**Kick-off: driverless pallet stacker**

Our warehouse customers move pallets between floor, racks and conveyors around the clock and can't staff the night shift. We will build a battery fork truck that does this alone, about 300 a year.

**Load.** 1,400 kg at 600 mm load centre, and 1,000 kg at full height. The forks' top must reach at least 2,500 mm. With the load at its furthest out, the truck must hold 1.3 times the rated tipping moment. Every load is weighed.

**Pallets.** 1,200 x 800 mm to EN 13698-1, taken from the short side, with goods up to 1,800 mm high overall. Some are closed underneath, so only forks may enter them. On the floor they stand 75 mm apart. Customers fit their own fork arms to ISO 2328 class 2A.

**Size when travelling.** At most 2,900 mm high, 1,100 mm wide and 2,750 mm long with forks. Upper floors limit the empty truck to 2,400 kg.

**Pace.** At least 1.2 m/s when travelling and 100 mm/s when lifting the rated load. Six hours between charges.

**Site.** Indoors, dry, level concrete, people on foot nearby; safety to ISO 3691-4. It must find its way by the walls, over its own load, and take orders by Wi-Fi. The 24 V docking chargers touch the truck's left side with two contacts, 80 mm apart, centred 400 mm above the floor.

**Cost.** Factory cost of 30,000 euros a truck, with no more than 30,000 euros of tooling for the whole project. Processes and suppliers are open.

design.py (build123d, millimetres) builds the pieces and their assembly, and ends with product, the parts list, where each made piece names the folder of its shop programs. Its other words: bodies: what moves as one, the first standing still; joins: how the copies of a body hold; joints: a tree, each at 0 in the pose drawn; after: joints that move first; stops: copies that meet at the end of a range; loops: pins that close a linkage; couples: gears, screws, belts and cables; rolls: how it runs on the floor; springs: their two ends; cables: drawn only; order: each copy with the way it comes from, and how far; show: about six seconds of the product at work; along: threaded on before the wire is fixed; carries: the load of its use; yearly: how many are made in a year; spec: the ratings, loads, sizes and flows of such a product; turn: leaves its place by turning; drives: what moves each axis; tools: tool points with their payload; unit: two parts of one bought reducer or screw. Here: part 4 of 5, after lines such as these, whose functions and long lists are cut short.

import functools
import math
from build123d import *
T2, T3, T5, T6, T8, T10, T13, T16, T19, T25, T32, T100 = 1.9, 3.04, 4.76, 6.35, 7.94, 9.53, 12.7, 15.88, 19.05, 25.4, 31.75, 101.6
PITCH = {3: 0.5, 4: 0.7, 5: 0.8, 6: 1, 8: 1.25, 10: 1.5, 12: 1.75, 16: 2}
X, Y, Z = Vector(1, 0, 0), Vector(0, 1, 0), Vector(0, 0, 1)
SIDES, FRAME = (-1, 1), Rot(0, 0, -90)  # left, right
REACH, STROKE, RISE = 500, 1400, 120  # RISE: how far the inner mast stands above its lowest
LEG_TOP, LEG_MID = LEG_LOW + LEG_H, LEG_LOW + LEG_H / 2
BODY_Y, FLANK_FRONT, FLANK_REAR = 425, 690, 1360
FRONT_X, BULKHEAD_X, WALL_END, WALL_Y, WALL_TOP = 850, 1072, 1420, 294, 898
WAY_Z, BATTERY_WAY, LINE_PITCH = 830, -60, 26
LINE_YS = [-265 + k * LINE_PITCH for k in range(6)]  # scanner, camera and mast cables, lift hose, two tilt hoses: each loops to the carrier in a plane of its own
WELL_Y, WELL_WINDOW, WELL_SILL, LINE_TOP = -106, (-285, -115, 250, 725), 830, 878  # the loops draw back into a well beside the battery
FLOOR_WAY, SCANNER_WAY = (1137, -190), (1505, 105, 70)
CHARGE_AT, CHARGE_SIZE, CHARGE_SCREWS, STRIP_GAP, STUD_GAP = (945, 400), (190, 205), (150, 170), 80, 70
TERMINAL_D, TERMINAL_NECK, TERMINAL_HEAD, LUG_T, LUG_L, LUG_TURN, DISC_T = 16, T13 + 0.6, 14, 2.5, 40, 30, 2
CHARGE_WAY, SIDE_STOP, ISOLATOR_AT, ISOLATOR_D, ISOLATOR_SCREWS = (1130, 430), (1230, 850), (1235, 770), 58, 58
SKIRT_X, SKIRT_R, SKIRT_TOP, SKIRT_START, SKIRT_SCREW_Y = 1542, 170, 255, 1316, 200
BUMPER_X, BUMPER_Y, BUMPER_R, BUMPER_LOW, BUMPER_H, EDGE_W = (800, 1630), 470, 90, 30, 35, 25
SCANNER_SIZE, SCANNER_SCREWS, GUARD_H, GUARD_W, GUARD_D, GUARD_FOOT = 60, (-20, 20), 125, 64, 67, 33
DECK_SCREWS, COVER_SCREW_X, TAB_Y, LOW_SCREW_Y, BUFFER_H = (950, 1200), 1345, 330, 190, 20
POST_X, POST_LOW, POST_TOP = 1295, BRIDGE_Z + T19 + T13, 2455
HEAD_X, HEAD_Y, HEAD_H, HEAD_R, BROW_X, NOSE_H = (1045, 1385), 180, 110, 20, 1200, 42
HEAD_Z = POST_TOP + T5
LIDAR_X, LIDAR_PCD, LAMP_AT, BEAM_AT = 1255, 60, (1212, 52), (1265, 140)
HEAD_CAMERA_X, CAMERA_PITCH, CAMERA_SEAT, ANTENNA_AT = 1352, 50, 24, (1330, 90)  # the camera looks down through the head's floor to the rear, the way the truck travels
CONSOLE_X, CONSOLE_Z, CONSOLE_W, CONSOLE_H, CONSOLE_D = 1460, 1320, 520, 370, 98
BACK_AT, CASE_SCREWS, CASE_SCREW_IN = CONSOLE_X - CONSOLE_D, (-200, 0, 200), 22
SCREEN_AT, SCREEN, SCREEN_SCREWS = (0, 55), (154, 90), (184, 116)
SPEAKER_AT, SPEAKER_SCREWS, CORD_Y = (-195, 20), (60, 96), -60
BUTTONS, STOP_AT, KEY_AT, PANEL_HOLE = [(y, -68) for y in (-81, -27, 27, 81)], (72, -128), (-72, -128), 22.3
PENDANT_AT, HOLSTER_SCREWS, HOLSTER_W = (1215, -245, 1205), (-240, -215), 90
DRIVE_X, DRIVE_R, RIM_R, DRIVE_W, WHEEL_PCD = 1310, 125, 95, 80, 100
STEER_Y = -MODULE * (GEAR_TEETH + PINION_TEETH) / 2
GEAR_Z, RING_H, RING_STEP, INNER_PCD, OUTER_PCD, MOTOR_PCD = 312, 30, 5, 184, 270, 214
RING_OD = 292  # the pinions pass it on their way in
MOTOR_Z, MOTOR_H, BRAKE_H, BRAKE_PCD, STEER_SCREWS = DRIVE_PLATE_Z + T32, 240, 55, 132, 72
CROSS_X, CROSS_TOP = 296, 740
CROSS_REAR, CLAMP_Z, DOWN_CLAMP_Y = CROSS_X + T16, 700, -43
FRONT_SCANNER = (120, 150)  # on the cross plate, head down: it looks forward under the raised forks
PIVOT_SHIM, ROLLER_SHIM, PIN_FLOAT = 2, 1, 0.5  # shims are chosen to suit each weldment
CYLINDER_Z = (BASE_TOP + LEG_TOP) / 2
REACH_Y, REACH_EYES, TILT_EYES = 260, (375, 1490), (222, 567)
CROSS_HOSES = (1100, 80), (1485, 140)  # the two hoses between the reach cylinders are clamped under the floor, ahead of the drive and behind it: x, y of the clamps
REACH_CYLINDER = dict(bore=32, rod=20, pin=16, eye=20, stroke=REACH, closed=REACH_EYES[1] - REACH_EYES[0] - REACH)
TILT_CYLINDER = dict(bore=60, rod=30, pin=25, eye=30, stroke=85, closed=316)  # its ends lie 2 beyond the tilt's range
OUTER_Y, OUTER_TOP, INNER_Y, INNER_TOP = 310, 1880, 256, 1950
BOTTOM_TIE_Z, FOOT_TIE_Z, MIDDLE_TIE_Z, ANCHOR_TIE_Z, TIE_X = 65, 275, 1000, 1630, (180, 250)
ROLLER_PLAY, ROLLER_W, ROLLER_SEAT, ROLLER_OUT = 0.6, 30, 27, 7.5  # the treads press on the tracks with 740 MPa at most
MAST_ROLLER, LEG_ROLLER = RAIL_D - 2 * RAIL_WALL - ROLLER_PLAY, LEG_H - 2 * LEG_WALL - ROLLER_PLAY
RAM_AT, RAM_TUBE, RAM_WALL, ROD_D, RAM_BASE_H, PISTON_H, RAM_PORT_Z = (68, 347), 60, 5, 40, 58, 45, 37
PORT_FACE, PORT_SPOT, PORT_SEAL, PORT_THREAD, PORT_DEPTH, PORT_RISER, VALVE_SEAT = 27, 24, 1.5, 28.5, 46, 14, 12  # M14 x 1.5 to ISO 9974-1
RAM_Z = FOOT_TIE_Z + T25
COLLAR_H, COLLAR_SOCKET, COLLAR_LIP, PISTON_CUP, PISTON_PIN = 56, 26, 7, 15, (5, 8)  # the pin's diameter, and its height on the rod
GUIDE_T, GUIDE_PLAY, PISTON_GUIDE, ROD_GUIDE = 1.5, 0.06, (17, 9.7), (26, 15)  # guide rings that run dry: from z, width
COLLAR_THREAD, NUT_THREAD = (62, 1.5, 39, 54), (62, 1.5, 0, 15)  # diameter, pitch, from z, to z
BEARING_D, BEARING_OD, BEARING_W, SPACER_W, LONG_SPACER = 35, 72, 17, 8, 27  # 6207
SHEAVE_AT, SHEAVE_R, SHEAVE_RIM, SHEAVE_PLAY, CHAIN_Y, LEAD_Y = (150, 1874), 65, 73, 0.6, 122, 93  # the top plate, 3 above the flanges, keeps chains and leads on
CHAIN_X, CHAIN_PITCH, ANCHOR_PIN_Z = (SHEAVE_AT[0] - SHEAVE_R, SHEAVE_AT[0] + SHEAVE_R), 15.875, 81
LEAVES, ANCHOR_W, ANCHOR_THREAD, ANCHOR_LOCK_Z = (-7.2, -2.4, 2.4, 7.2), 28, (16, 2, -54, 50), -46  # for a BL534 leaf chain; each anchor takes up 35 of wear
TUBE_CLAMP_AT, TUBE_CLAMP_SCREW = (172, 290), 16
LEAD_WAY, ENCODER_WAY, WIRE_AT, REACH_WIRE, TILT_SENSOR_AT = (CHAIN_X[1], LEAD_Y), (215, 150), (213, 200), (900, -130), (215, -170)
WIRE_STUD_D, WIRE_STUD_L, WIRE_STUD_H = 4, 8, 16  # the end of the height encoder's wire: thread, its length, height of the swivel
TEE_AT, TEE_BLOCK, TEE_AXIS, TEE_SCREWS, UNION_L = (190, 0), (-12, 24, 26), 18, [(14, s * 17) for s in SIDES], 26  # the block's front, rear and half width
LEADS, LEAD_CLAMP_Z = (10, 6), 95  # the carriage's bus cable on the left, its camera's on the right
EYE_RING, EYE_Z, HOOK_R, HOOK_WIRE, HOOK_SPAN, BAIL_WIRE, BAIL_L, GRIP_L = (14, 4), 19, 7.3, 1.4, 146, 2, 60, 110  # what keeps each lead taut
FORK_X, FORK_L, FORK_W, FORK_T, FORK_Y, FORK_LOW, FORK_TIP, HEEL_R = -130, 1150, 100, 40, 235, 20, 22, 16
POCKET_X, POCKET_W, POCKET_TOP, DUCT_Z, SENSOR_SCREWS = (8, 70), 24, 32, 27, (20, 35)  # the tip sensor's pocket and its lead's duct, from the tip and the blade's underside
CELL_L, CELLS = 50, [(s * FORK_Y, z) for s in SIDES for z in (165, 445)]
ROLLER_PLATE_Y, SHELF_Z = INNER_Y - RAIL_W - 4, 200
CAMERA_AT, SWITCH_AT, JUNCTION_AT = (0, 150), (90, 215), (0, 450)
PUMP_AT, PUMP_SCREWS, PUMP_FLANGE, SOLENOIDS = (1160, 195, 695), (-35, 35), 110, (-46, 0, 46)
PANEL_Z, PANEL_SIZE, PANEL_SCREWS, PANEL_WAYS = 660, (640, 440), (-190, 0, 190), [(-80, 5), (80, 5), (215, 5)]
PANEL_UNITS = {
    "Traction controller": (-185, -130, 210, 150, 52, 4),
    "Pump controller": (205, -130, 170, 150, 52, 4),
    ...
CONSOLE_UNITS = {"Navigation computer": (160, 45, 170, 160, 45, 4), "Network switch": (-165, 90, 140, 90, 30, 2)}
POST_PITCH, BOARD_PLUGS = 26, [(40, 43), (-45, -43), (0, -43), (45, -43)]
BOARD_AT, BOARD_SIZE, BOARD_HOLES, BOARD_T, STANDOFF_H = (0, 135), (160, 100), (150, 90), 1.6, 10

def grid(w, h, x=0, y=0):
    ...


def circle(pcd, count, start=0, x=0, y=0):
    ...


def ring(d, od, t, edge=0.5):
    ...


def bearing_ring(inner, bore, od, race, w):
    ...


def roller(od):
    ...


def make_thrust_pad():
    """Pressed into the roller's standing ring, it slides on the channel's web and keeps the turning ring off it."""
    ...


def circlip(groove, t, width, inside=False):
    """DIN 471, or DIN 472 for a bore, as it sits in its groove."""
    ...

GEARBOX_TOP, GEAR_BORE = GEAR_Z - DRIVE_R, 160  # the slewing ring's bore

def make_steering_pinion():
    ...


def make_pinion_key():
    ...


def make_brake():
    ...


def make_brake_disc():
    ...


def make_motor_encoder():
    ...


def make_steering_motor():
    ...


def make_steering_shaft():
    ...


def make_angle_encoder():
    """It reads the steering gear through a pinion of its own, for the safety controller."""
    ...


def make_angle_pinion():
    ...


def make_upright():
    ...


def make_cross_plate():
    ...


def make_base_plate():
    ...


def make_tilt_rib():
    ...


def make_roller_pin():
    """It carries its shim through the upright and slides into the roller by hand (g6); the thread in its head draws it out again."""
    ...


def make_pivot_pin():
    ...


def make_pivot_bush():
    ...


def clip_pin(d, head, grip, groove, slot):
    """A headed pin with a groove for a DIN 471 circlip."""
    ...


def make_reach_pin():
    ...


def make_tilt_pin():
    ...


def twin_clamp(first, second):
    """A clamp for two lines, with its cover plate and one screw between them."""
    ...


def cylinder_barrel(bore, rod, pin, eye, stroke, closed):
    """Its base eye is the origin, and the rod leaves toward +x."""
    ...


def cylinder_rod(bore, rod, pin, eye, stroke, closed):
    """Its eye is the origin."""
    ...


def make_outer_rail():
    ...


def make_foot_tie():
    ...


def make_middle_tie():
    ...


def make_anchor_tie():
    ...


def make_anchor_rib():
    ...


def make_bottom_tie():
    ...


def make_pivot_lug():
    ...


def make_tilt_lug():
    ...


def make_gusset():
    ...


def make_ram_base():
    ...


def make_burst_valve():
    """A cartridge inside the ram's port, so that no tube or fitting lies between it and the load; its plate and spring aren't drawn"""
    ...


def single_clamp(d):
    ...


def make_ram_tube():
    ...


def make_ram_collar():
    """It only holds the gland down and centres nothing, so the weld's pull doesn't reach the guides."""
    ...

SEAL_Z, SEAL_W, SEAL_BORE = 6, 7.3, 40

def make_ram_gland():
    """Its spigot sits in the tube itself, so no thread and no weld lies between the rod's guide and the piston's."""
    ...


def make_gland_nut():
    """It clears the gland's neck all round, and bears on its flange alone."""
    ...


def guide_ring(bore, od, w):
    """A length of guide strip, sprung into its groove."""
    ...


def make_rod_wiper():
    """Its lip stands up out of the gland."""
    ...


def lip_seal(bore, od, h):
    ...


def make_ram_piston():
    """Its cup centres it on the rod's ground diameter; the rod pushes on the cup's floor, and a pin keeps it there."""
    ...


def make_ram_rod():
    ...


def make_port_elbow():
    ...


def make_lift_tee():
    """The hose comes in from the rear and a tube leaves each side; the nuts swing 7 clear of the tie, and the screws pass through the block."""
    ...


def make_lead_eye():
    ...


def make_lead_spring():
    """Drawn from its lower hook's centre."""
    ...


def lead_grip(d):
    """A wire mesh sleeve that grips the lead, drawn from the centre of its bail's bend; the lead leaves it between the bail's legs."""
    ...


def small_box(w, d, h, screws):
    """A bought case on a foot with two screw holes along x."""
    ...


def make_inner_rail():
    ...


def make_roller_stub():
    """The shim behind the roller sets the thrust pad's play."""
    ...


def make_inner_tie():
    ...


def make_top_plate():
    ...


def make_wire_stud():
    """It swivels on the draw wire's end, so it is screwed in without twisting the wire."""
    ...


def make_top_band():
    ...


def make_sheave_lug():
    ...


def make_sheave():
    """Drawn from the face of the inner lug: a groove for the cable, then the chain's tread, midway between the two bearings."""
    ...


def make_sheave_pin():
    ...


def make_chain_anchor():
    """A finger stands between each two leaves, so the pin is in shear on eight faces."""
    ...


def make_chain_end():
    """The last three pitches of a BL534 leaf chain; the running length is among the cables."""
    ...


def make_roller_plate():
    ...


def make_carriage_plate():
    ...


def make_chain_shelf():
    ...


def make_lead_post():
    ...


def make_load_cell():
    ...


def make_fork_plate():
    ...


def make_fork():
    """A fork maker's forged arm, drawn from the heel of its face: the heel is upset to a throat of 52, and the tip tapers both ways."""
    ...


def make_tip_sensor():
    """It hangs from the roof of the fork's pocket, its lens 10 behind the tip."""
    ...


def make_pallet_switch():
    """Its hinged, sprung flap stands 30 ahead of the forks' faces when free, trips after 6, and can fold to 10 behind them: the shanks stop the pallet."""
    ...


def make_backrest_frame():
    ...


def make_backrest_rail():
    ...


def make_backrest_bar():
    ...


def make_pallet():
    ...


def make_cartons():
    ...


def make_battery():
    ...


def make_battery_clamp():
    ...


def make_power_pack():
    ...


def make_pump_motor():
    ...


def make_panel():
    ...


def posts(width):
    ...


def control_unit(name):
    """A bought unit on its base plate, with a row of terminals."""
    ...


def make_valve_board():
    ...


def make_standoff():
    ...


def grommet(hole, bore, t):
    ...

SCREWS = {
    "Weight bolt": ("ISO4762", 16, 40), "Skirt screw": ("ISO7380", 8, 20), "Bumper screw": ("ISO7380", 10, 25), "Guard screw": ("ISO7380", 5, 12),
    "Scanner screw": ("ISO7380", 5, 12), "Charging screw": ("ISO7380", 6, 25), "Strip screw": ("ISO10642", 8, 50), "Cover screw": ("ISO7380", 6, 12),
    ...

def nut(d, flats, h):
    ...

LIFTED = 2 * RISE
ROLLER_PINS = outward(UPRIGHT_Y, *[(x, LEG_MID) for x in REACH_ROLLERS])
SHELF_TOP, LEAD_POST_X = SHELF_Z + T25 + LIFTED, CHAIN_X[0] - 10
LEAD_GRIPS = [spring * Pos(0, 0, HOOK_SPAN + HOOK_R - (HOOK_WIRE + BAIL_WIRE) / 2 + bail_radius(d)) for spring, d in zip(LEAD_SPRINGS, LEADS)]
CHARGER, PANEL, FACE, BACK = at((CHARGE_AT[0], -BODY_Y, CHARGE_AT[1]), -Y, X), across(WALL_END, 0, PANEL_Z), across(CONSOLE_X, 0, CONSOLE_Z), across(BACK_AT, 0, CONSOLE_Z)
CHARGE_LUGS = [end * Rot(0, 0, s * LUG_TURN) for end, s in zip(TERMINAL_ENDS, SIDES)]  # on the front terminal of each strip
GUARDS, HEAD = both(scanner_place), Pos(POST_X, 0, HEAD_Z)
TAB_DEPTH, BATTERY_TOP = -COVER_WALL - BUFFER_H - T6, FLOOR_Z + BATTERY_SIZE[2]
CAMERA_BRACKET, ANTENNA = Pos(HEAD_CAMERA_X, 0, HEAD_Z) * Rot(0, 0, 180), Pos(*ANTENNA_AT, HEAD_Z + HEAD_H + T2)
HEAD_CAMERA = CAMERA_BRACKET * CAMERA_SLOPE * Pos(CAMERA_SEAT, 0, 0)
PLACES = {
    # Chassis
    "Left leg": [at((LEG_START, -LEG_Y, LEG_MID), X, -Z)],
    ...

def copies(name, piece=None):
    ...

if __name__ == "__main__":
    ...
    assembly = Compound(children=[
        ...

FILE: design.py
        *copies("Motor bolt"),  # Motor bolt
        *copies("Brake", make_brake()),  # Brake
        *copies("Brake disc", make_brake_disc()),  # Brake disc
        *copies("Brake screw"),  # Brake screw
        *copies("Motor encoder", make_motor_encoder()),  # Motor encoder
        *copies("Encoder screw"),  # Encoder screw
        *copies("Steering motor", make_steering_motor()),  # Steering motor
        *copies("Steering shaft", make_steering_shaft()),  # Steering shaft
        *copies("Steering pinion", make_steering_pinion()),  # Steering pinion
        *copies("Pinion key", make_pinion_key()),  # Pinion key
        *copies("Pinion circlip", circlip(21, 1.2, 2.8)),  # Pinion circlip
        *copies("Steering screw"),  # Steering screw
        *copies("Angle encoder", make_angle_encoder()),  # Angle encoder
        *copies("Angle pinion", make_angle_pinion()),  # Angle pinion
        *copies("Angle sensor screw"),  # Angle sensor screw
        *copies("Upright", make_upright()),  # Upright
        *copies("Cross plate", make_cross_plate()),  # Cross plate
        *copies("Base plate", make_base_plate()),  # Base plate
        *copies("Tilt rib", make_tilt_rib()),  # Tilt rib
        *copies("Roller pin", make_roller_pin()),  # Roller pin
        *copies("Roller pin screw"),  # Roller pin screw
        *copies("Leg shim", ring(35.1, 45, ROLLER_SHIM, 0.1)),  # Leg shim
        *copies("Leg roller inner", bearing_ring(True, BEARING_D, LEG_ROLLER, 26, ROLLER_SEAT)),  # Leg roller inner
        *copies("Leg roller", roller(LEG_ROLLER)),  # Leg roller
        *copies("Reach barrel", cylinder_barrel(**REACH_CYLINDER)),  # Reach barrel
        *copies("Reach rod", cylinder_rod(**REACH_CYLINDER)),  # Reach rod
        *copies("Reach pin", make_reach_pin()),  # Reach pin
        *copies("Reach circlip", circlip(15.2, 1, 2.2)),  # Reach circlip
        *copies("Reach encoder", small_box(60, 64, 70, 42)),  # Reach encoder
        *copies("Reach sensor screw"),  # Reach sensor screw
        *copies("Tilt barrel", cylinder_barrel(**TILT_CYLINDER)),  # Tilt barrel
        *copies("Tilt rod", cylinder_rod(**TILT_CYLINDER)),  # Tilt rod
        *copies("Tilt pin", make_tilt_pin()),  # Tilt pin
        *copies("Tilt circlip", circlip(23.9, 1.2, 3)),  # Tilt circlip
        *copies("Pivot pin", make_pivot_pin()),  # Pivot pin
        *copies("Pivot screw"),  # Pivot screw
        *copies("Pivot shim", ring(40.1, 50, PIVOT_SHIM, 0.1)),  # Pivot shim
        *copies("Sensor line clamp", twin_clamp(6, 6)),  # Sensor line clamp
        *copies("Mast line clamp", twin_clamp(10, 14)),  # Mast line clamp
        *copies("Tilt hose clamp", twin_clamp(10, 10)),  # Tilt hose clamp
        *copies("Reach hose clamp", single_clamp(10)),  # Reach hose clamp
        *copies("Line clamp screw"),  # Line clamp screw
        *copies("Outer rail", make_outer_rail()),  # Outer rail
        *copies("Bottom tie", make_bottom_tie()),  # Bottom tie
        *copies("Foot tie", make_foot_tie()),  # Foot tie
        *copies("Middle tie", make_middle_tie()),  # Middle tie
        *copies("Anchor tie", make_anchor_tie()),  # Anchor tie
        *copies("Anchor rib", make_anchor_rib()),  # Anchor rib
        *copies("Pivot lug", make_pivot_lug()),  # Pivot lug
        *copies("Pivot bush", make_pivot_bush()),  # Pivot bush
        *copies("Tilt lug", make_tilt_lug()),  # Tilt lug
        *copies("Gusset", make_gusset()),  # Gusset
        *copies("Ram base", make_ram_base()),  # Ram base
        *copies("Ram tube", make_ram_tube()),  # Ram tube
        *copies("Ram collar", make_ram_collar()),  # Ram collar
        *copies("Ram gland", make_ram_gland()),  # Ram gland
        *copies("Gland nut", make_gland_nut()),  # Gland nut
        *copies("Rod guide", guide_ring(ROD_D + GUIDE_PLAY, ROD_D + 2 * GUIDE_T, ROD_GUIDE[1])),  # Rod guide
        *copies("Rod wiper", make_rod_wiper()),  # Rod wiper
        *copies("Ram piston", make_ram_piston()),  # Ram piston
        *copies("Piston seal", lip_seal(SEAL_BORE, 51.2, 7)),  # Piston seal
        *copies("Piston guide", guide_ring(RAM_TUBE - 2 * (RAM_WALL + GUIDE_T), RAM_TUBE - 2 * RAM_WALL - GUIDE_PLAY, PISTON_GUIDE[1])),  # Piston guide
        *copies("Piston pin", ring(3, PISTON_PIN[0], 45, 0.4)),  # Piston pin
        *copies("Ram rod", make_ram_rod()),  # Ram rod
        *copies("Ram bolt"),  # Ram bolt
        *copies("Rod bolt"),  # Rod bolt
        *copies("Port elbow", make_port_elbow()),  # Port elbow
        *copies("Burst valve", make_burst_valve()),  # Burst valve
        *copies("Port seal", ring(14.2, 22, PORT_SEAL, 0.1)),  # Port seal
        *copies("Lift tee", make_lift_tee()),  # Lift tee
        *copies("Tee screw"),  # Tee screw
        *copies("Lead eye", make_lead_eye()),  # Lead eye
        *copies("Lead spring", make_lead_spring()),  # Lead spring
        *copies("Bus lead grip", lead_grip(LEADS[0])),  # Bus lead grip
        *copies("Camera lead grip", lead_grip(LEADS[1])),  # Camera lead grip
        *copies("Tube clamp", single_clamp(10)),  # Tube clamp
        *copies("Tilt sensor", small_box(28, 40, 20, 22)),  # Tilt sensor
        *copies("Height encoder", small_box(60, 64, 70, 42)),  # Height encoder
        *copies("Mast sensor screw"),  # Mast sensor screw
        *copies("Inner rail", make_inner_rail()),  # Inner rail
        *copies("Inner tie", make_inner_tie()),  # Inner tie
        *copies("Top plate", make_top_plate()),  # Top plate
        *copies("Wire stud", make_wire_stud()),  # Wire stud
        *copies("Top band", make_top_band()),  # Top band
        *copies("Sheave lug", make_sheave_lug()),  # Sheave lug
        *copies("Roller stub", make_roller_stub()),  # Roller stub
        *copies("Mast roller inner", bearing_ring(True, BEARING_D, MAST_ROLLER, 26, ROLLER_SEAT)),  # Mast roller inner
        *copies("Mast roller", roller(MAST_ROLLER)),  # Mast roller
        *copies("Thrust pad", make_thrust_pad()),  # Thrust pad
        *copies("Roller shim", ring(35.1, 45, ROLLER_SHIM, 0.1)),  # Roller shim
        *copies("Stop screw"),  # Stop screw
        *copies("Sheave", make_sheave()),  # Sheave
        *copies("Sheave bearing inner", bearing_ring(True, BEARING_D, BEARING_OD, 24, BEARING_W)),  # Sheave bearing inner
        *copies("Sheave bearing outer", bearing_ring(False, BEARING_D, BEARING_OD, 24, BEARING_W)),  # Sheave bearing outer
        *copies("Sheave ring", circlip(75, 2.5, 6.4, inside=True)),  # Sheave ring
        *copies("Sheave pin", make_sheave_pin()),  # Sheave pin
        *copies("Sheave circlip", circlip(33, 1.5, 3.9)),  # Sheave circlip
        *copies("Chain anchor", make_chain_anchor()),  # Chain anchor
        *copies("Anchor nut", nut(16, 24, 14.8)),  # Anchor nut
        *copies("Anchor lock pin", ring(2.4, 4, 24, 0.3)),  # Anchor lock pin
        *copies("Chain end", make_chain_end()),  # Chain end
        *copies("Chain pin", clip_pin(5.95, 9, ANCHOR_W + 0.3, 5, 0.8)),  # Chain pin
        *copies("Chain clip", circlip(5, 0.7, 3)),  # Chain clip
        *copies("Roller plate", make_roller_plate()),  # Roller plate
        *copies("Carriage plate", make_carriage_plate()),  # Carriage plate
        *copies("Chain shelf", make_chain_shelf()),  # Chain shelf
        *copies("Lead post", make_lead_post()),  # Lead post
        *copies("Bus lead clamp", single_clamp(LEADS[0])),  # Bus lead clamp
        *copies("Camera lead clamp", single_clamp(LEADS[1])),  # Camera lead clamp
        *copies("Load cell", make_load_cell()),  # Load cell
        *copies("Cell bolt"),  # Cell bolt
        *copies("Cell screw"),  # Cell screw
        *copies("Fork plate", make_fork_plate()),  # Fork plate
        *copies("Fork", make_fork()),  # Fork
        *copies("Fork lock screw"),  # Fork lock screw
        *copies("Tip sensor", make_tip_sensor()),  # Tip sensor
        *copies("Tip screw"),  # Tip screw
        *copies("Pallet switch", make_pallet_switch()),  # Pallet switch
        *copies("Pallet camera", small_box(96, 40, 32, 57)),  # Pallet camera
        *copies("Junction box", small_box(100, 70, 35, 60)),  # Junction box
        *copies("Carriage sensor screw"),  # Carriage sensor screw
        *copies("Backrest frame", make_backrest_frame()),  # Backrest frame
        *copies("Backrest rail", make_backrest_rail()),  # Backrest rail
        *copies("Backrest bar", make_backrest_bar()),  # Backrest bar
        *copies("Backrest screw"),  # Backrest screw
        *copies("Pallet", make_pallet()),  # Pallet
        *copies("Cartons", make_cartons()),  # Cartons
        *copies("Battery", make_battery()),  # Battery
        *copies("Battery clamp", make_battery_clamp()),  # Battery clamp
        *copies("Clamp screw"),  # Clamp screw
        *copies("Power pack", make_power_pack()),  # Power pack
        *copies("Pump motor", make_pump_motor()),  # Pump motor
        *copies("Pump motor screw"),  # Pump motor screw
        *copies("Pump bolt"),  # Pump bolt
        *copies("Panel", make_panel()),  # Panel
        *copies("Panel grommet", grommet(60, 54, T6)),  # Panel grommet
        *copies("Panel screw"),  # Panel screw
        *copies("Traction controller", control_unit("Traction controller")),  # Traction controller
        *copies("Pump controller", control_unit("Pump controller")),  # Pump controller
        *copies("Main contactor", control_unit("Main contactor")),  # Main contactor
        *copies("Main fuse", control_unit("Main fuse")),  # Main fuse
        *copies("Steering fuse", control_unit("Steering fuse")),  # Steering fuse
        *copies("Control fuse", control_unit("Control fuse")),  # Control fuse
        *copies("Steering drive", control_unit("Steering drive")),  # Steering drive
        *copies("Converter", control_unit("Converter")),  # Converter
        *copies("Safety controller", control_unit("Safety controller")),  # Safety controller
        *copies("Unit screw"),  # Unit screw
        *copies("Standoff", make_standoff()),  # Standoff
        *copies("Valve board", make_valve_board()),  # Valve board
        *copies("Board screw"),  # Board screw
    ])


# ---------------------------------------------------------------- the product
def in_frame(item):
    """Turns each place and direction in the item as FRAME turns the pieces."""
    if isinstance(item, dict):
        return {key: in_frame(value) for key, value in item.items()}
    if not isinstance(item, list):
        return item
    if len(item) == 3 and all(isinstance(value, (int, float)) for value in item):
        return [round(value, 6) for value in (FRAME * Pos(*item)).position]
    return [in_frame(value) for value in item]


def every(*names):
    """Copies by name; a piece's name stands for all its copies, and (name, 1, 3) for some."""
    out = []
    for name in names:
        name, *numbers = name if isinstance(name, tuple) else (name,)
        out += [f"{name}-{k}" for k in numbers or range(1, len(PLACES[name]) + 1)]
    return out


def join(kind, first, *others):
    """Joins each copy to the copy of the other piece that stands on its side."""
    out = []
    for other in others:
        a, b = every(first), every(other)
        n = max(len(a), len(b))
        out += [[a[k * len(a) // n], b[k * len(b) // n], kind] for k in range(n)]
    return out


def put(name, way=Z, travel=300):
    return {"put": [name] if str(name).startswith("@") else every(*name) if isinstance(name, list) else every(name), "from": list(way), "travel": travel}


def fit(*names, travel=70, sense=1):
    """Each copy goes in along its own axis."""
    steps = []
    for name in names:
        ways = {}
        for copy in every(name):
            piece, _, k = copy.rpartition("-")
            ways.setdefault(tuple(round(v * sense, 4) for v in PLACES[piece][int(k) - 1].z_axis.direction), []).append(copy)
        steps += [{"put": group, "from": list(way), "travel": travel} for way, group in ways.items()]
    return steps


def led(name, *moves):
    return {"put": put(name)["put"], "path": [list(m) for m in moves]}


def group(name, *steps):
    return {"group": name, "steps": list(steps)}


def made(material, finish, *names, **more):
    return {name: {"folder": name.lower().replace(" ", "_"), "material": material, "finish": finish, **more} for name in names}


def bought(what, material, finish, grams, threads=(), **more):
    return {"bought": what, "material": material, "finish": finish, "grams": grams, **({"threads": list(threads)} if threads else {}), **more}


def thread(d, depth, way, *points, pitch=None, male=False):
    return [{"male": male, "d": d, "pitch": pitch or PITCH[d], "from": list(p), "to": list(Vector(p) + way * depth)} for p in points]


def turned_thread(d, pitch, start, end, male=False):
    return thread(d, end - start, Z, (0, 0, start), pitch=pitch, male=male)


def level(points, z):
    return [(x, y, z) for x, y in points]


def hinge(name, on_body, place, **more):
    return {"name": name, "type": "hinge", "on": on_body, "moves": name, "at": list(place.position), "axis": [abs(round(v)) for v in place.z_axis.direction], **more}


def cable(d, finish, *route, bend=0):
    """The route lists corners, which are rounded; a body's name holds for those after it."""
    body, corners = "chassis", []
    for item in route:
        if isinstance(item, str):
            body = item
        else:
            corners.append((body, Vector(item)))
    legs = [b - a for (_, a), (_, b) in zip(corners, corners[1:])]
    cuts = [0] + [max(bend, 4 * d) * math.tan(math.radians(a.get_angle(b)) / 2) for a, b in zip(legs, legs[1:])] + [0]
    through = []
    for k, leg in enumerate(legs):
        way, share = leg.normalized(), min(1, 0.98 * leg.length / (cuts[k] + cuts[k + 1] + 1e-9))
        through += [[corners[n][0], list(corners[n][1] + way * (sense * share * cuts[n])), list(way)] for n, sense in ((k, 1), (k + 1, -1))]
    return {"d": d, "finish": finish, "through": through}


S355, S235, GREY, BLACK, ZINC, RED = "structural steel S355", "mild steel S235", "#3f4a5a paint", "#24272d paint", "zinc steel", "#d80c22 plastic"
M22, O = thread(22, 18, -Z, (0, 0, 0), pitch=1.5, male=True), (0, 0, 0)
GEARBOX, MOTOR = "vertical drive gearbox, helical and bevel stages, 28:1, wheel load 1600 kg", "AC traction motor 24 V 2 kW, 2950 rpm, 6.5 N m, 18 N m peak"
STEERING, BRAKE = "planetary gear motor 24 V 400 W, 60:1, 64 N m, multiturn absolute encoder", "spring-applied brake 32 N m with hand release, 24 V 40 W"
POWER_PACK = ("hydraulic power pack: gear pump 15 l/min, 9 l tank, relief 120 bar, lift relief 100 bar, check valve, "
              "pressure-compensated proportional lowering valve 0 to 20 l/min, lift, reach and tilt valves 24 V 20 W")
SLEWING, ANGLE = f"sealed slewing ring bearing {GEAR_BORE} x {RING_OD} x {RING_H + RING_STEP}", "two-channel safety multiturn absolute encoder with measuring pinion, module 3, 20 teeth, 24 V 2 W"
CASTOR = "sprung swivel castor 80 x 50, polyurethane, 400 kg, spring 30 N/mm, free length 62, preload 300 N, travel 10"
REACHER, TILTER = (f"double-acting hydraulic cylinder with holding valves, bore {c['bore']}, rod {c['rod']}, stroke {c['stroke']}, 180 bar" for c in (REACH_CYLINDER, TILT_CYLINDER))
BALLS, LIDAR, DISPLAY, PENDANT = "ball bearing 6207-2RS 35 x 72 x 17", "3D navigation lidar 24 V 7 W", "touch display 7 inch 24 V 6 W", "hand pendant with stop button, 24 V"
MAST_GUIDE, LEG_GUIDE = (f"mast guide roller bearing 35 x {d:.0f} x {ROLLER_W}, static 60 kN" for d in (MAST_ROLLER, LEG_ROLLER))
CARRIER_CLAMPS = (("Sensor line clamp", 1), ("Mast line clamp", 1), ("Tilt hose clamp", 1, 2))
NAMES, TILT_ROD_OUT = ("left", "right"), TILT_EYES[1] - TILT_EYES[0] - TILT_CYLINDER["closed"]


def side_of(name, k, each=1):
    return (name, *range(k * each + 1, (k + 1) * each + 1))


def wheel_steps(k, s):
    one = lambda name, each=1: side_of(name, k, each)
    bearing = lambda n: [("Wheel bearing inner", 2 * k + n), ("Wheel bearing outer", 2 * k + n)]
    return [
        group(f"{NAMES[k]} wheel", put(one("Wheel hub")), put(one("Load tyre"), Y * s, 100), put(bearing(1), Y * s, 100), put(one("Long spacer"), Y * s, 100),
              put(bearing(2), Y * s, 100), put(one("Short spacer"), Y * -s, 30)),
        put(f"@{NAMES[k]} wheel", -X, 250), put(one("Axle"), Y * -s, 130), put(one("Locknut"), Y * s, 50), put(one("Hub cap"), Y * s, 50),
    ]


def ram_steps(k):
    one = lambda name: side_of(name, k)
    return [
        group(f"{NAMES[k]} plunger", put(one("Ram rod")), put(one("Ram piston"), -Z, 50), put(one("Piston pin"), -X, 60), put(one("Piston guide"), -Z, 40), put(one("Piston seal"), -Z, 30)),
        group(f"{NAMES[k]} gland", put(one("Ram gland")), put(one("Rod guide"), Z, 40), put(one("Rod wiper"), Z, 30)),
        group(f"{NAMES[k]} ram", put(one("Ram tube")), put(one("Ram base"), -Z, 50), put(one("Ram collar"), Z, 50), put(f"@{NAMES[k]} plunger", Z, 1450), put(f"@{NAMES[k]} gland", Z, 320),
              put(one("Gland nut"), Z, 320)),
    ]


def hoist(stroke):
    """The sheaves are idlers: each turns by the length of chain that runs over it."""
    return {"lift": stroke, **{f"{name} sheave": round(math.degrees(stroke / SHEAVE_R)) for name in NAMES}}


def sheave_steps(k, s):
    bearing = lambda n: [("Sheave bearing inner", 2 * k + n), ("Sheave bearing outer", 2 * k + n)]
    return group(f"{NAMES[k]} sheave", put(("Sheave", k + 1)), put(bearing(1), Y * s, 80), put(("Long spacer", k + 3), Y * s, 80), put(bearing(2), Y * s, 80),
                 put(("Sheave ring", k + 1), Y * s, 30), put(("Short spacer", k + 3), Y * -s, 30), put(("Short spacer", k + 5), Y * s, 30))


def anchor_steps(n):
    return group(f"anchor {n}", put(("Chain anchor", n)), put(("Anchor nut", n), -Z, 90), put(("Chain end", n), Z, 40), put(("Chain pin", n), -Y, 50), put(("Chain clip", n), Y, 20))


def roller_steps(*numbers):
    stack = lambda n: [("Roller shim", n), [("Mast roller inner", n), ("Mast roller", n)], ("Thrust pad", n)]
    return [put(piece, PLACES["Mast roller"][n - 1].z_axis.direction, 40) for n in numbers for piece in stack(n)]


def leg_roller_steps(n):
    """The roller is stood in the leg's channel with its pad; its pin is made ready with the shim."""
    out = ROLLER_PINS[n - 1].z_axis.direction
    return [group(f"leg roller {n}", put([("Leg roller inner", n), ("Leg roller", n)]), put(("Thrust pad", n + 8), out, 20)), put(f"@leg roller {n}", -out, 100),
            group(f"roller pin {n}", put(("Roller pin", n)), put(("Leg shim", n), out, 40))]


def terminal(name, k):
    """The tip of a control unit's post."""
    y, z, w, h, depth, _ = {**PANEL_UNITS, **CONSOLE_UNITS}[name]
    place = PANEL * Pos(0, 0, T6) if name in PANEL_UNITS else BACK * Pos(0, 0, T5)
    return (place * Pos(y + (k - (posts(w) - 1) / 2) * POST_PITCH, z + h / 2 - 14, depth)).position


def socket(name, side, edge=-1):
    """A plug's place on the lower or upper edge of a unit on the panel."""
    y, z, _, h, depth, _ = PANEL_UNITS[name]
    return Vector(WALL_END + T6 + depth / 2, y + side, PANEL_Z + z + edge * h / 2)


def through_panel(way, lane, front=1480):
    y, z = circle(36, 5, 90, *PANEL_WAYS[way])[lane] if lane is not None else PANEL_WAYS[way]
    return (1380, y, PANEL_Z + z), (front, y, PANEL_Z + z)


def over_panel(start, y):
    """From the panel's upper row up the post and into the console."""
    return start, (start.X, start.Y, 893), (1345, y, 885), (1250, y, 885), (1250, y, CONSOLE_Z - 15), (1390, y, CONSOLE_Z - 15)


def up_post(start, y, top):
    """From a unit in the console to the head."""
    return start, start + X * 18, (1400, y, CONSOLE_Z + 15), (1255, y, CONSOLE_Z + 15), (1255, y, HEAD_Z + top)


def from_console(name, side, lane):
    """From the lower edge of a unit in the console into the post."""
    y, z, _, h, depth, _ = CONSOLE_UNITS[name]
    plug = Vector(BACK_AT + T5 + depth / 2, y + side, CONSOLE_Z + z - h / 2)
    return plug, plug - Z * 22, (1410, lane, plug.Z - 22), (1410, lane, CONSOLE_Z), (1240, lane, CONSOLE_Z)


def down_post(name, side, lane):
    return *from_console(name, side, lane), (1240, lane, 888)


def from_junction(y, z, x):
    """From the carriage's junction box forward through the plates' windows."""
    return "carriage", (5, y, JUNCTION_AT[1] + LIFTED - 35), (5, y, z + LIFTED), (x, y, z + LIFTED)


def to_well(k, x):
    """Over the bulkhead's sill and down its front to a clamp."""
    return (x, LINE_YS[k], LINE_TOP), (WELL_X, LINE_YS[k], LINE_TOP), (WELL_X, LINE_YS[k], CLAMP_Z)


def hanging(d, finish, k, top, *onward):
    """1000 of line hangs from the bulkhead's clamp to the carrier's, straight ahead of it: it bends in one plane, at R150 or more with the mast out and R120 with it in."""
    down = cable(d, finish, (WELL_X, LINE_YS[k], CLAMP_Z), (WELL_X, LINE_YS[k], CLAMP_Z - 50))
    up = cable(d, finish, "reach", (LINE_X, LINE_YS[k], CLAMP_Z - 50), (LINE_X, LINE_YS[k], top), *onward)
    return {**down, "through": down["through"] + up["through"]}


def to_carriage(k, start, *onward):
    """A lead bows slack up to its sprung grip, and runs taut from there over the sheave to its clamp on the carriage."""
    s, (x, y, z), d = SIDES[k], LEAD_GRIPS[k].position, LEADS[k]
    bow = [start, (*start[:2], TIE_TOP + 90), (255, s * 260, TIE_TOP + 90), (255, s * 260, z + 18), (x, y, z + 18), (x, y, z + BAIL_L)]
    clamped = [(CHAIN_X[0], y, SHELF_TOP + LEAD_CLAMP_Z), (CHAIN_X[0], y, SHELF_TOP + 35), (CHAIN_X[0], s * 15, SHELF_TOP + 35)]
    parts = cable(d, SIGNAL, "tilt", *bow), over_sheave(d, SIGNAL, y, [(x, y, ANCHOR_TIE_Z + T25)], clamped[:1]), cable(d, SIGNAL, "carriage", *clamped, *onward)
    return {**parts[0], "through": parts[0]["through"] + parts[1]["through"] + parts[2]["through"][1:]}


def to_tip(side):
    """Down behind the fork plate, in at the fork's heel and along its duct."""
    y, z = side * FORK_Y, FORK_LOW + DUCT_Z
    way = [(-49, 150 * side, 115), (-49, y, 115), (-49, y, z), (FORK_X - FORK_L + POCKET_X[0] + 34, y, z)]
    return cable(3, SIGNAL, *from_junction(22 * side, 320, -49), *[(x, y, h + LIFTED) for x, y, h in way])


def over_sheave(d, finish, y, before, after):
    z = SHEAVE_AT[1] + RISE + SHEAVE_R
    return cable(d, finish, "tilt", *before, "lift", (CHAIN_X[1], y, z), (CHAIN_X[0], y, z), "carriage", *after, bend=SHEAVE_R)


PLUS, MINUS, PHASE, SIGNAL, HOSE = "red rubber", "black rubber", "orange rubber", "dark grey rubber", "black rubber"
CHAIN_TOP, PLUG_Z, PORT_Y, PORT_Z, TIE_TOP = T25 + ANCHOR_PIN_Z + 3 * CHAIN_PITCH, BATTERY_TOP + 30, PUMP_AT[1] - 70, CYLINDER_Z + 30, MIDDLE_TIE_Z + T25
TUBE_X, TUBE_Z, TEE_Z, ENCODER_Z = RAM_AT[0] - PORT_FACE - PORT_SEAL - 16, TIE_TOP + 10, TIE_TOP + TEE_AXIS, MOTOR_Z + MOTOR_H + BRAKE_H + 15
DOWN_YS, CROSS_HOSE_Z = [DOWN_CLAMP_Y + s * LINE_PITCH / 2 for s in SIDES], LEG_TOP - 10
WELL_X, LINE_X, BOARD_X, BOARD_Z = BULKHEAD_X - 10, CROSS_REAR + 10, WALL_END + T6 + STANDOFF_H + BOARD_T, PANEL_Z + BOARD_AT[1]
traction, pump, contactor, fuse, steering_fuse, control_fuse, steerer, converter, safety, computer, network = (functools.partial(terminal, name) for name in (*PANEL_UNITS, *CONSOLE_UNITS))
drop = lambda s: [(FLOOR_WAY[0] + 12 * s, y, z) for y, z in ((PORT_Y, 680), (FLOOR_WAY[1] + 12, 680), (FLOOR_WAY[1] + 12, 170))]
isolator = lambda s: [(ISOLATOR_AT[0], y, ISOLATOR_AT[1] + s * z) for y, z in ((265, 8), (330, 8), (BODY_Y - 65, 12))]
skirt_way = lambda s, k: [(x, s * SCANNER_WAY[1] + k, z) for x, z in ((SKIRT_X + 25, SCANNER_WAY[2]), (SCANNER_WAY[0], SCANNER_WAY[2]), (SCANNER_WAY[0], 425))]

CABLES = [
    *[over_sheave(16, "blackened steel", y, [(CHAIN_X[1], y, ANCHOR_TIE_Z + CHAIN_TOP)], [(CHAIN_X[0], y, SHELF_Z + LIFTED + CHAIN_TOP)]) for y in (-CHAIN_Y, CHAIN_Y)],
    cable(1, "stainless steel", (REACH_WIRE[0] - 32, REACH_WIRE[1], LEG_TOP - 35), "reach", (CROSS_REAR, REACH_WIRE[1], LEG_TOP - 35)),
    cable(1, "stainless steel", "tilt", (*WIRE_AT, RAM_Z + 70), "lift", (*WIRE_AT, INNER_TOP + RISE - WIRE_STUD_H)),

    *[cable(d, HOSE, (x, PORT_Y, 695), (x, 60, 695), (x, LINE_YS[k], 760), *to_well(k, x)) for k, d, x in ((3, 14, 1215), (4, 10, 1193), (5, 10, 1175))],
    hanging(14, HOSE, 3, 810, "tilt", (310, 0, 920), (310, 0, TEE_Z), (TEE_AT[0] + TEE_BLOCK[1] + UNION_L, 0, TEE_Z)),
    hanging(10, HOSE, 4, 786, (LINE_X, DOWN_YS[1], 786), (LINE_X, DOWN_YS[1], 380), "tilt barrel", (311, 0, 270), (311, 0, 186)),
    hanging(10, HOSE, 5, 760, (LINE_X, DOWN_YS[0], 760), (LINE_X, DOWN_YS[0], 178), "tilt barrel", (508, DOWN_YS[0], 178), (508, -11, 178)),
    *[cable(10, ZINC, "tilt", *[(TEE_AT[0], s * y, TEE_Z) for y in (TEE_BLOCK[2] + UNION_L, 80)],
            *[(x, s * y, TUBE_Z) for x, y in ((TUBE_CLAMP_AT[0], 135), (TUBE_CLAMP_AT[0], 326), (100, 398), (16, 398))], (16, s * 398, 900),
            (TUBE_X, s * RAM_AT[1], 700), (TUBE_X, s * RAM_AT[1], RAM_Z + RAM_PORT_Z + 22)) for s in SIDES],
    cable(10, HOSE, *drop(1), (1230, -235, 170), (1370, -REACH_Y, PORT_Z), (1429, -REACH_Y, PORT_Z)),
    cable(10, HOSE, *drop(-1), (1000, -REACH_Y, PORT_Z), (937, -REACH_Y, PORT_Z)),
    cable(10, HOSE, *[(x, s * y, z) for s in SIDES for x, y, z in ((1440, REACH_Y - 11, PORT_Z), (1440, 215, PORT_Z), (CROSS_HOSES[1][0], 175, CROSS_HOSE_Z))[::-s]]),
    cable(10, HOSE, *[(x, s * y, z) for s in SIDES for x, y, z in ((926, REACH_Y - 11, PORT_Z), (926, 205, PORT_Z), (CROSS_HOSES[0][0], 130, CROSS_HOSE_Z))[::-s]]),
    # Power
    *[cable(12, finish, *[(x, BATTERY_WAY + y, z) for x, z in ((949, PLUG_Z), (949, WAY_Z - 14), (ISOLATOR_AT[0], WAY_Z - 14))], *rest)
      for finish, y, rest in ((PLUS, 14, isolator(1)), (MINUS, -14, [(1380, -80, 810), *through_panel(0, 0, 1490), traction(4)]))],
    cable(12, PLUS, *isolator(-1)[::-1], (1300, 170, 750), (1380, -63, 750), *through_panel(0, 4), fuse(0)),
    cable(12, PLUS, fuse(2), (1485, 41, 560), contactor(1)),
    cable(12, PLUS, contactor(0), (1495, -60, 516), (1495, -159, 516), traction(3)),
    cable(12, PLUS, contactor(0), (1497, 70, 490), (1497, 166, 490), pump(0)),
    cable(12, MINUS, traction(4), (1510, -90, 560), (1510, 150, 560), pump(1)),
    *[cable(11, PHASE, (1340 - 18 * k, -99, MOTOR_Z + 220), (1340 - 18 * k, -99, through_panel(0, lane)[0][2]), *through_panel(0, lane), (1485, traction(2 - k).Y, 650), traction(2 - k))
      for k, lane in enumerate((2, 3, 1))],
    *[cable(12, finish, (PUMP_AT[0] + 78, PUMP_AT[1] + 18 * s, PUMP_AT[2] + 150), (1380, PUMP_AT[1] + 18 * s, PUMP_AT[2] + 150), *through_panel(2, lane), pump(k))
      for s, lane, k, finish in ((-1, 1, 2, PLUS), (1, 4, 3, MINUS))],
    *[cable(10, finish, *[(lug * Pos(x, 0, 6)).position for x in (LUG_L, LUG_L + 22)], (CHARGE_AT[0] + 70, -395, CHARGE_AT[1] + 9 * s), (CHARGE_WAY[0], -375, CHARGE_WAY[1] + 8 * s),
            (CHARGE_WAY[0], -245 - 8 * s, CHARGE_WAY[1] + 8 * s), (1160, -245 - 8 * s, 700), (1160, BATTERY_WAY - 12 * s, WAY_Z + 14), (929, BATTERY_WAY - 12 * s, WAY_Z + 14), (929, BATTERY_WAY - 12 * s, PLUG_Z))
      for s, finish, lug in zip(SIDES, (MINUS, PLUS), CHARGE_LUGS)],
    cable(5, PLUS, contactor(0), (1505, 2, 540), (1500, 13, 632), steering_fuse(1)),
    cable(5, PLUS, steering_fuse(0), (1495, -13, 632), (1505, -150, 640), (1485, steerer(1).Y, 690), steerer(1)),
    cable(5, MINUS, traction(4), (1495, traction(4).Y, 630), (1485, steerer(2).Y, 690), steerer(2)),
    cable(5, PLUS, fuse(2), (1485, 41, 630), (1485, 13, 672), control_fuse(1)),
    cable(5, PLUS, control_fuse(0), (1480, -13, 672), (1475, -120, 725), (1475, -150, 800), converter(2)),
    cable(5, MINUS, steerer(2), (1472, -189, 770), converter(1)),
    cable(7, SIGNAL, converter(0), (1462, -241, 868), (1462, 189, 868), safety(0)),
    cable(5, SIGNAL, (939, BATTERY_WAY, PLUG_Z), (939, BATTERY_WAY, WAY_Z), (1220, BATTERY_WAY, WAY_Z), (1370, 150, 890), (1448, 215, 895), socket("Safety controller", 0, 1)),
    # Drives and valves
    cable(9, PHASE, (DRIVE_X + 30, STEER_Y, MOTOR_Z + 190), (1385, STEER_Y, MOTOR_Z + 190), (1380, -150, 665), *through_panel(0, None, 1470), (1470, -150, 690), steerer(0)),
    *[cable(5, SIGNAL, (DRIVE_X, r, z), (DRIVE_X, 105, z), *through_panel(1, lane, 1500), (1500, -95 - k, 635), (1450, -95 - k, 635), socket("Traction controller", 80 - k, 1))
      for r, z, lane, k in ((74, MOTOR_Z + MOTOR_H + 30, 2, 0), (28, ENCODER_Z, 1, 10))],
    cable(5, SIGNAL, (DRIVE_X + 20, 20, ENCODER_Z), (1380, 70, ENCODER_Z), (1380, 204, ENCODER_Z), *through_panel(2, 2, 1449), socket("Safety controller", -11)),
    cable(5, SIGNAL, (DRIVE_X + STEER_Y, 0, MOTOR_Z + 55), (DRIVE_X + STEER_Y, 0, 500), (1180, 113, 500), (1380, 113, 500), (1380, 226, 590), *through_panel(2, 3, 1449), socket("Safety controller", 11)),
    *[cable(6, SIGNAL, (PUMP_AT[0] + 128, PUMP_AT[1] + y, PUMP_AT[2]), (1330, PUMP_AT[1] + y, PUMP_AT[2]), *through_panel(1, lane, 1465), (1465, to, 715), (BOARD_X + 5, to, 715), (BOARD_X + 5, to, BOARD_Z - 44))
      for y, lane, to in zip(SOLENOIDS, (0, None, 4), (-45, 0, 45))],
    cable(6, SIGNAL, socket("Safety controller", -50, 1), (1446, 165, 875), (BOARD_X + 5, 40, 875), (BOARD_X + 5, 40, BOARD_Z + 44)),
    *[cable(5, SIGNAL, socket("Safety controller", side), (1448, 215 + side, 712), (x, 215 + side, 712), (x, end.Y, end.Z + 25), (end.X, end.Y, end.Z + 25), end)
      for side, x, end in ((-54, 1500, socket("Main contactor", -20, 1)), (-46, 1485, socket("Traction controller", -80, 1)), (-38, 1495, socket("Pump controller", -60, 1)), (-30, 1490, socket("Steering drive", 45, 1)))],
    # Commands: CAN from the computer through the three drives, RS-485 to the valve board, Ethernet to the safety controller
    cable(6, SIGNAL, *down_post("Navigation computer", 30, 12), (1375, 69, 790), *through_panel(1, 3, 1475), (1475, 120, 635), (1452, 160, 635), socket("Pump controller", -45, 1)),
    cable(6, SIGNAL, socket("Pump controller", -50), socket("Pump controller", -50) - Z * 28, socket("Traction controller", 50) - Z * 28, socket("Traction controller", 50)),
    cable(6, SIGNAL, socket("Traction controller", -40, 1), socket("Steering drive", -10)),
    cable(5, SIGNAL, *down_post("Navigation computer", 45, 24), (1345, 47, 888), (BOARD_X + 5, 47, 888), (BOARD_X + 5, 47, BOARD_Z + 44)),
    cable(6, SIGNAL, *down_post("Network switch", 30, -12), (1345, -12, 890), (1449, 235, 890), socket("Safety controller", 20, 1)),
    # Scanners, bumper and side stop
    *[cable(6, SIGNAL, (GUARDS[k] * Pos(20, -30 * s, 35)).position, (GUARDS[k] * Pos(20, -60 * s, 35)).position, (SKIRT_X + 35, s * 260, SCANNER_WAY[2]), *skirt_way(s, 2), (1515, 262 + 4 * s, 470), (1500, 262 + 4 * s, 640),
            (1448, 262 + 4 * s, 700), socket("Safety controller", 47 + 4 * s)) for k, s in enumerate(SIDES)],
    cable(4, SIGNAL, (BUMPER_X[1] + 12, SCANNER_WAY[1] - 4, BUMPER_LOW + BUMPER_H), (BUMPER_X[1] + 12, SCANNER_WAY[1] - 4, SCANNER_WAY[2]), *skirt_way(1, -4)[1:], (1515, 250, 470), (1500, 250, 640), (1448, 250, 700), socket("Safety controller", 35)),
    cable(6, SIGNAL, socket("Safety controller", 40, 1), (1449, 255, 905), (1375, 150, 905), (1345, -20, 868), *to_well(0, 1300)),
    hanging(6, SIGNAL, 0, 775, *[(CROSS_X - 8, y, z) for y, z in ((-300, 775), (-300, 600), (FRONT_SCANNER[0], 600), (FRONT_SCANNER[0], FRONT_SCANNER[1] + 42))]),
    cable(6, SIGNAL, (SIDE_STOP[0], BODY_Y - 41, SIDE_STOP[1]), (SIDE_STOP[0], 275, SIDE_STOP[1]), (1390, 241, 893), (safety(2).X, 241, 893), safety(2)),
    # Mast and carriage
    cable(5, SIGNAL, socket("Safety controller", 0), (1448, 215, 683), (1380, 215, 683), (1350, 100, 770), (FLOOR_WAY[0], -150, 770), (*FLOOR_WAY, 730), (*FLOOR_WAY, 140), (980, REACH_WIRE[1], 150), (REACH_WIRE[0] + 32, REACH_WIRE[1], 150)),
    cable(10, SIGNAL, socket("Safety controller", -20, 1), (1448, 195, 900), (1412, 172, 900), (1365, 120, 868), (1340, -40, 850), *to_well(2, 1245)),
    hanging(10, SIGNAL, 2, 790, "tilt", (285, TILT_SENSOR_AT[1], 940), (285, TILT_SENSOR_AT[1], TIE_TOP + 15), (TILT_SENSOR_AT[0] + 14, TILT_SENSOR_AT[1], TIE_TOP + 15)),
    cable(5, SIGNAL, "tilt", (WIRE_AT[0], WIRE_AT[1] - 32, RAM_Z + 40), *[(ENCODER_WAY[0], ENCODER_WAY[1] - 4, z) for z in (RAM_Z + 40, TIE_TOP + 60)], *[(243, s * 110, TIE_TOP + 60) for s in (1, -1)],
          *[(TILT_SENSOR_AT[0], TILT_SENSOR_AT[1] + 10, TIE_TOP + z) for z in (60, 20)]),
    to_carriage(0, (TILT_SENSOR_AT[0], TILT_SENSOR_AT[1] - 8, TIE_TOP + 20), (20, 0, SHELF_TOP + 70), (20, 0, JUNCTION_AT[1] + LIFTED - 35)),
    *[cable(5, SIGNAL, *from_junction(y * lane / FORK_Y, height, -49), (-49, 0.7 * y, z + LIFTED), (-49, y - math.copysign(28, y), z + LIFTED)) for (y, z), lane, height in zip(CELLS, (33, 44) * 2, (340, 375) * 2)],
    *[cable(4, SIGNAL, *from_junction(12 * s, 300, -100), (-100, s * SWITCH_AT[0], 300 + LIFTED), (-100, s * SWITCH_AT[0], SWITCH_AT[1] + LIFTED + 30)) for s in SIDES],
    *[to_tip(s) for s in SIDES],
    # The pallet camera's Ethernet line, with its power: switch, post, well, loop, right sheave, camera
    cable(6, SIGNAL, *down_post("Network switch", 0, -24), (1270, -150, 888), *to_well(1, 1270)),
    hanging(6, SIGNAL, 1, 770, "tilt", (272, -225, 830), (272, 120, 830), *[(ENCODER_WAY[0], ENCODER_WAY[1] + 4, z) for z in (920, TIE_TOP + 20)]),
    to_carriage(1, (ENCODER_WAY[0], ENCODER_WAY[1] + 4, TIE_TOP + 20), *[(x, y, z + LIFTED) for x, y, z in ((40, 20, 280), (-106, 0, 280), (-106, 0, CAMERA_AT[1] + 20))]),
    # Post, console and head
    cable(8, SIGNAL, *over_panel(converter(0), -16), (1415, 90, 1400), computer(0)),
    cable(8, SIGNAL, *over_panel(safety(1), 16), (1385, STOP_AT[0], CONSOLE_Z + STOP_AT[1]), (CONSOLE_X - 41, STOP_AT[0], CONSOLE_Z + STOP_AT[1])),
    cable(5, SIGNAL, *over_panel(converter(2), 0), (1385, KEY_AT[0], CONSOLE_Z + KEY_AT[1]), (CONSOLE_X - 41, KEY_AT[0], CONSOLE_Z + KEY_AT[1])),
    cable(6, SIGNAL, computer(1), computer(1) + Z * 40, network(2) + Z * 30, network(2)),
    cable(6, SIGNAL, computer(2), (1440, 173, 1431), (1440, 100, 1400)),
    cable(4, SIGNAL, computer(3), (1425, 199, 1485), (1445, SPEAKER_AT[0], 1485), (1445, SPEAKER_AT[0], CONSOLE_Z + SPEAKER_AT[1] + 31)),
    *[cable(4, SIGNAL, (1385, 105 + 8 * k, 1285), (1385, 105 + 8 * k, 1260 - 6 * k), (1395, y, CONSOLE_Z + z), (CONSOLE_X - 35, y, CONSOLE_Z + z)) for k, (y, z) in enumerate(BUTTONS)],
    cable(7, SIGNAL, *up_post(network(1), -7, 60), (LIDAR_X, 0, HEAD_Z + 90), (LIDAR_X, 0, HEAD_Z + HEAD_H + T2 + T5)),
    cable(6, SIGNAL, *up_post(network(0), -21, 87), (HEAD_CAMERA * Pos(17, 21, -15)).position),
    cable(5, SIGNAL, *from_console("Network switch", -30, 0), (1240, 0, HEAD_Z + 35), (*ANTENNA_AT, HEAD_Z + 35), (ANTENNA * Pos(0, 0, -24)).position),
    *[cable(4, SIGNAL, *up_post(computer(0), 14 + 7 * s, 55), (BEAM_AT[0], s * BEAM_AT[1], HEAD_Z + 55), (BEAM_AT[0], s * BEAM_AT[1], POST_TOP + 28)) for s in SIDES],
    *[cable(4, SIGNAL, *[(x, s * y, HEAD_Z + z) for x, y, z in ((BEAM_AT[0], BEAM_AT[1] - 9.5, 19), (BEAM_AT[0], 78, 19), (LAMP_AT[0], 78, LAMP_AT[1]), (LAMP_AT[0], HEAD_Y - 40, LAMP_AT[1]))]) for s in SIDES],
    # The pendant's cord hangs over the rear cover; its stop contacts lie in series with the console's
    cable(4, SIGNAL, (1380, 166, 1285), (1380, 166, 1215), (1395, STOP_AT[0], CONSOLE_Z + STOP_AT[1]), (CONSOLE_X - 41, STOP_AT[0], CONSOLE_Z + STOP_AT[1])),
    cable(7, MINUS, Vector(PENDANT_AT) - Z * 112, (*PENDANT_AT[:2], 1052), (1380, -285, 1046), (1462, -310, 1038), (1486, -285, 950), (1497, -235, 900), (1498, -170, 900), (1490, -90, 950), (1474, -30, 1045), (CONSOLE_X - 40, CORD_Y, 1080),
          (CONSOLE_X - 40, CORD_Y, 1165), (1380, 0, 1175), (1380, 160, 1175), (1380, 160, 1285), bend=40),
]


product = {
    "name": "Autonomous moving-mast pallet stacker",
    "yearly": 300,
    "pieces": {
        **made(S355, GREY, "Left leg", "Right leg", "Leg end", "Wheel cheek", "Fender", "Wheel guard", "Left flank", "Right flank", "Floor", "Front wall", "Bulkhead", "Inner wall",
               "Well wall", "Drive ledge", "Drive plate", "Bridge", "Cover tab", "Rear tab", "Reach lug", "Upright", "Cross plate", "Base plate", "Tilt rib", "Top plate", "Top band"),
        **made(S355, BLACK, "Outer rail", "Bottom tie", "Foot tie", "Middle tie", "Anchor tie", "Anchor rib", "Pivot lug", "Tilt lug", "Gusset", "Inner rail", "Inner tie", "Sheave lug", "Roller stub",
               "Roller plate", "Carriage plate", "Chain shelf", "Lead post", "Fork plate", "Ram base", "Ram tube"),
        **made(S355, BLACK, "Ram collar", threads=turned_thread(*COLLAR_THREAD)),
        **made(S235, GREY, "Left weight", "Right weight", "Rear weight", "Skirt", "Bumper plate", "Bumper rail", "Scanner guard", "Post foot", "Post", "Post front", "Neck", "Head floor", "Head band",
               "Head lid", "Camera bracket", "Console back", "Console", "Holster", "Battery clamp", "Wheel hatch", "Jack pad"),
        **made(S235, ZINC, "Castor shim"),
        **made(S235, BLACK, "Backrest frame", "Backrest rail", "Backrest bar"),
        **made("ABS", RED, "Rear cover", "Deck"),
        **made("alloy steel 42CrMo4", "blackened steel", "Axle", "Roller pin", "Pivot pin", "Reach pin", "Tilt pin", "Sheave pin", "Steering pinion"),
        **made("steel C45", "blackened steel", "Sheave", "Steering gear", "Short spacer", "Long spacer", "Ram piston"),
        **made("steel C45", "blackened steel", "Gland nut", threads=turned_thread(*NUT_THREAD, male=True)),
        **made("steel C45", GREY, "Wheel hub", "Drive rim"),
        **made("cast iron", "blackened steel", "Ram gland"),
        **made("hardened shaft steel", "chrome", "Ram rod"),
        **made("aluminium 6061-T6", "aluminium", "Hub cap", "Pillar"),
        **made("aluminium 5052-H32", "aluminium", "Panel", "Lidar plate"),
        **made("acetal (POM)", "#52dcaa plastic", "Charging plate"),
        **made("acetal (POM)", "black plastic", "Thrust pad"),
        **made("brass C260", "brass", "Charging strip"),
        **made("brass C360", "brass", "Charging terminal"),
        **made("FR4", "green plastic", "Valve board"),
        **{name: {"bought": f"{standard} M{d}x{length}"} for name, (standard, d, length) in SCREWS.items() if name != "Cell screw"},
        "Cell screw": bought("countersunk socket screw M16 x 35, 10.9", "steel", "blackened steel", 70, thread(16, 26.2, -Z, (0, 0, -8.8), male=True)),
        "Charging washer": bought("wide washer 18 x 6.4 x 1.6", "steel", ZINC, 3),
        "Strip nut": {"bought": "ISO4032 M8"},
        "Strip washer": bought("conical spring washer DIN 6796 for M8, 18 x 8.4 x 2", "spring steel", ZINC, 3),
        "Charging lug": bought("crimp cable lug 25 mm2 for M8, tinned", "copper", ZINC, 13),
        "Levelling washer": bought("spherical washer with its seat DIN 6319 C and D for M12", "hardened steel", "blackened steel", 19),
        "Well trim": bought("rubber edge protector for an 8 mm panel, 1250 long", "rubber EPDM", "black rubber", 75),
        "Anchor nut": {"bought": "ISO4032 M16"},
        "Chain anchor": bought("leaf chain anchor for BL534, M16", "alloy steel, quenched and tempered", "blackened steel", 280, turned_thread(*ANCHOR_THREAD, male=True)),
        "Anchor lock pin": bought("spring pin 4 x 24 to ISO 8752", "spring steel", "blackened steel", 1.5),
        "Chain pin": bought("leaf chain anchor pin for BL534", "hardened steel", "blackened steel", 10),
        "Chain clip": bought("retaining clip for a leaf chain anchor pin", "spring steel", "blackened steel", 0.3, flexible=True),
        "Safety edge": bought("safety contact edge 35 x 25, EPDM, 8k2 end resistor", "rubber EPDM", "#1c1d20 rubber", 1900),
        "Scanner": bought("safety laser scanner 270 deg, 24 V 4 W", "aluminium", "#2b3038 plastic", 250, thread(5, 10, X, *[(0, y, 0) for y in SCANNER_SCREWS])),
        "Castor mount": bought(CASTOR, "steel", ZINC, 2100),
        "Castor spring": bought(CASTOR, "spring steel", "red paint", 140),
        "Castor fork": bought(CASTOR, "steel", ZINC, 1000),
        "Castor wheel": bought(CASTOR, "polyurethane on a steel hub", "#c8b08a plastic", 900),
        "Isolator": bought("lockable rotary battery isolator switch 24 V 300 A", "PA6", "red plastic", 280),
        "Antenna": bought("Wi-Fi puck antenna 2.4 and 5 GHz, M22 stud, with its coaxial lead", "ASA", "black plastic", 70, M22),
        **{f"{use} grommet": bought(f"rubber grommet {size} mm panel", "rubber", "black rubber", 12) for use, size in (("Bulkhead", "70 x 64, 8"), ("Panel", "60 x 54, 6"), ("Console", "70 x 64, 5"))},
        **{f"{use} sleeve": bought(f"flanged push-in cable sleeve {size}", "rubber NBR", "black rubber", grams) for use, size, grams in (("Wall", "40 x 16", 9), ("Hose", "60 x 25", 20), ("Cable", "25 x 25", 8))},
        **{name: bought(f"twin hose clamp {size} with cover plate", "PA6", "black plastic", 45) for name, size in (("Sensor line clamp", "6 and 6"), ("Mast line clamp", "14 and 10"), ("Tilt hose clamp", "10 and 10"))},
        **{name: bought(f"single tube clamp {d} with cover plate", "PA6", "black plastic", 30) for name, d in (("Tube clamp", 10), ("Reach hose clamp", 10), ("Bus lead clamp", LEADS[0]), ("Camera lead clamp", LEADS[1]))},
        **{f"{use} lead grip": bought(f"wire mesh cable support grip with a single eye, for {d} mm cable", "stainless steel", "stainless steel", 15) for use, d in zip(("Bus", "Camera"), LEADS)},
        "Lead spring": bought("tension spring 1.4 x 16, 40 coils, free length 83 inside its hooks, fitted 159, 8 N initial tension, 0.31 N/mm", "spring steel", ZINC, 24),
        "Lead eye": bought("eye bolt DIN 580 M6", "steel", ZINC, 45, thread(6, 13, -Z, O, male=True)),
        **{name: bought(f"shim rings DIN 988 {size}", "steel", "steel", grams) for name, size, grams in (("Leg shim", "35 x 45 x 1", 5), ("Roller shim", "35 x 45 x 1", 5), ("Pivot shim", "40 x 50 x 2", 11), ("Drive shim", "13 x 24 x 1", 2.5))},
        "Skirt grommet": bought("rubber grommet 20 x 13, 6 mm panel", "rubber", "black rubber", 2),
        "Cord grommet": bought("rubber grommet 16 x 8, 2 mm panel", "rubber", "black rubber", 1),
        "Cover buffer": bought("rubber buffer mount 20 x 20 M6, stud 18 mm and tapped hole", "rubber NR bonded to steel plates", "black rubber", 20,
                               thread(6, 18, -Z, O, male=True) + thread(6, 6, -Z, (0, 0, BUFFER_H))),
        "Cover washer": bought("nylon washer 14 x 6.4 x 2.5", "PA6", RED, 0.4),
        "Lidar": bought(LIDAR, "aluminium", BLACK, 180, thread(4, 9, Z, *level(circle(LIDAR_PCD, 4, 45), 0))),
        "Lidar dome": bought(LIDAR, "PC", "#a02838 plastic", 90),
        "Head camera": bought("3D obstacle camera 24 V 4 W", "aluminium", BLACK, 150, thread(4, 9, Z, *[(0, s * 30, 0) for s in SIDES])),
        "Signal lamp": bought("signal lamp 22 mm, LED, 24 V 1 W", "PC", "white plastic", 30, M22),
        "Boundary light": bought("LED floor line projector 24 V 8 W", "aluminium", "#e8485c plastic", 220, M22),
        **{name: bought("hex lock nut M22x1.5", "PA6", "black plastic", 3, thread(22, 5, Z, O, pitch=1.5)) for name in ("Head nut", "Button nut")},
        "Display": bought(DISPLAY, "aluminium", BLACK, 600, thread(4, 10, -Z, *level(grid(*SCREEN_SCREWS), 0))),
        "Display glass": bought(DISPLAY, "glass", "#7890c8 plastic", 60),
        "Speaker": bought("speaker 8 ohm 10 W", "steel", "#8c98a8 plastic", 200, thread(4, 10, -Z, *level(grid(*SPEAKER_SCREWS), 0))),
        "Push button": bought("panel push button 22 mm, momentary, 24 V 2 A", "stainless steel", "stainless steel", 35, M22),
        "Yellow collar": bought("legend disc 60 x 22.3", "ABS", "yellow plastic", 3),
        "Stop button": bought("one-piece emergency stop button M22, 2 NC, 24 V 6 A", "PA6", "red plastic", 55, M22),
        "Key switch": bought("key selector switch 22 mm, 24 V 5 A", "zinc", "chrome", 70, M22),
        "Navigation computer": bought("fanless navigation computer with Ethernet, CAN and RS-485, 24 V 45 W", "aluminium", "aluminium", 1400),
        "Network switch": bought("8-port Ethernet switch with Wi-Fi client, antenna socket and power over Ethernet, 24 V 8 W", "steel", "blue paint", 400),
        "Pendant": bought(PENDANT, "ABS", "yellow plastic", 420),
        "Pendant keypad": bought(PENDANT, "PC", "#f0e6dc plastic", 30),
        "Load tyre": bought("press-on polyurethane tyre 210 x 80, bore 170, 1700 kg", "polyurethane on a steel band", "#c8b08a plastic", 2600),
        "Drive tyre": bought("press-on polyurethane tyre 250 x 80, bore 190, 1800 kg", "polyurethane on a steel band", "#c8b08a plastic", 3700),
        **{f"{use} bearing {part}": bought(BALLS, "bearing steel", "ground steel", 145) for use in ("Wheel", "Sheave") for part in ("inner", "outer")},
        "Locknut": bought("self-locking bearing nut M30x1.5", "steel", ZINC, 70, thread(30, 11, Z, O, pitch=1.5)),
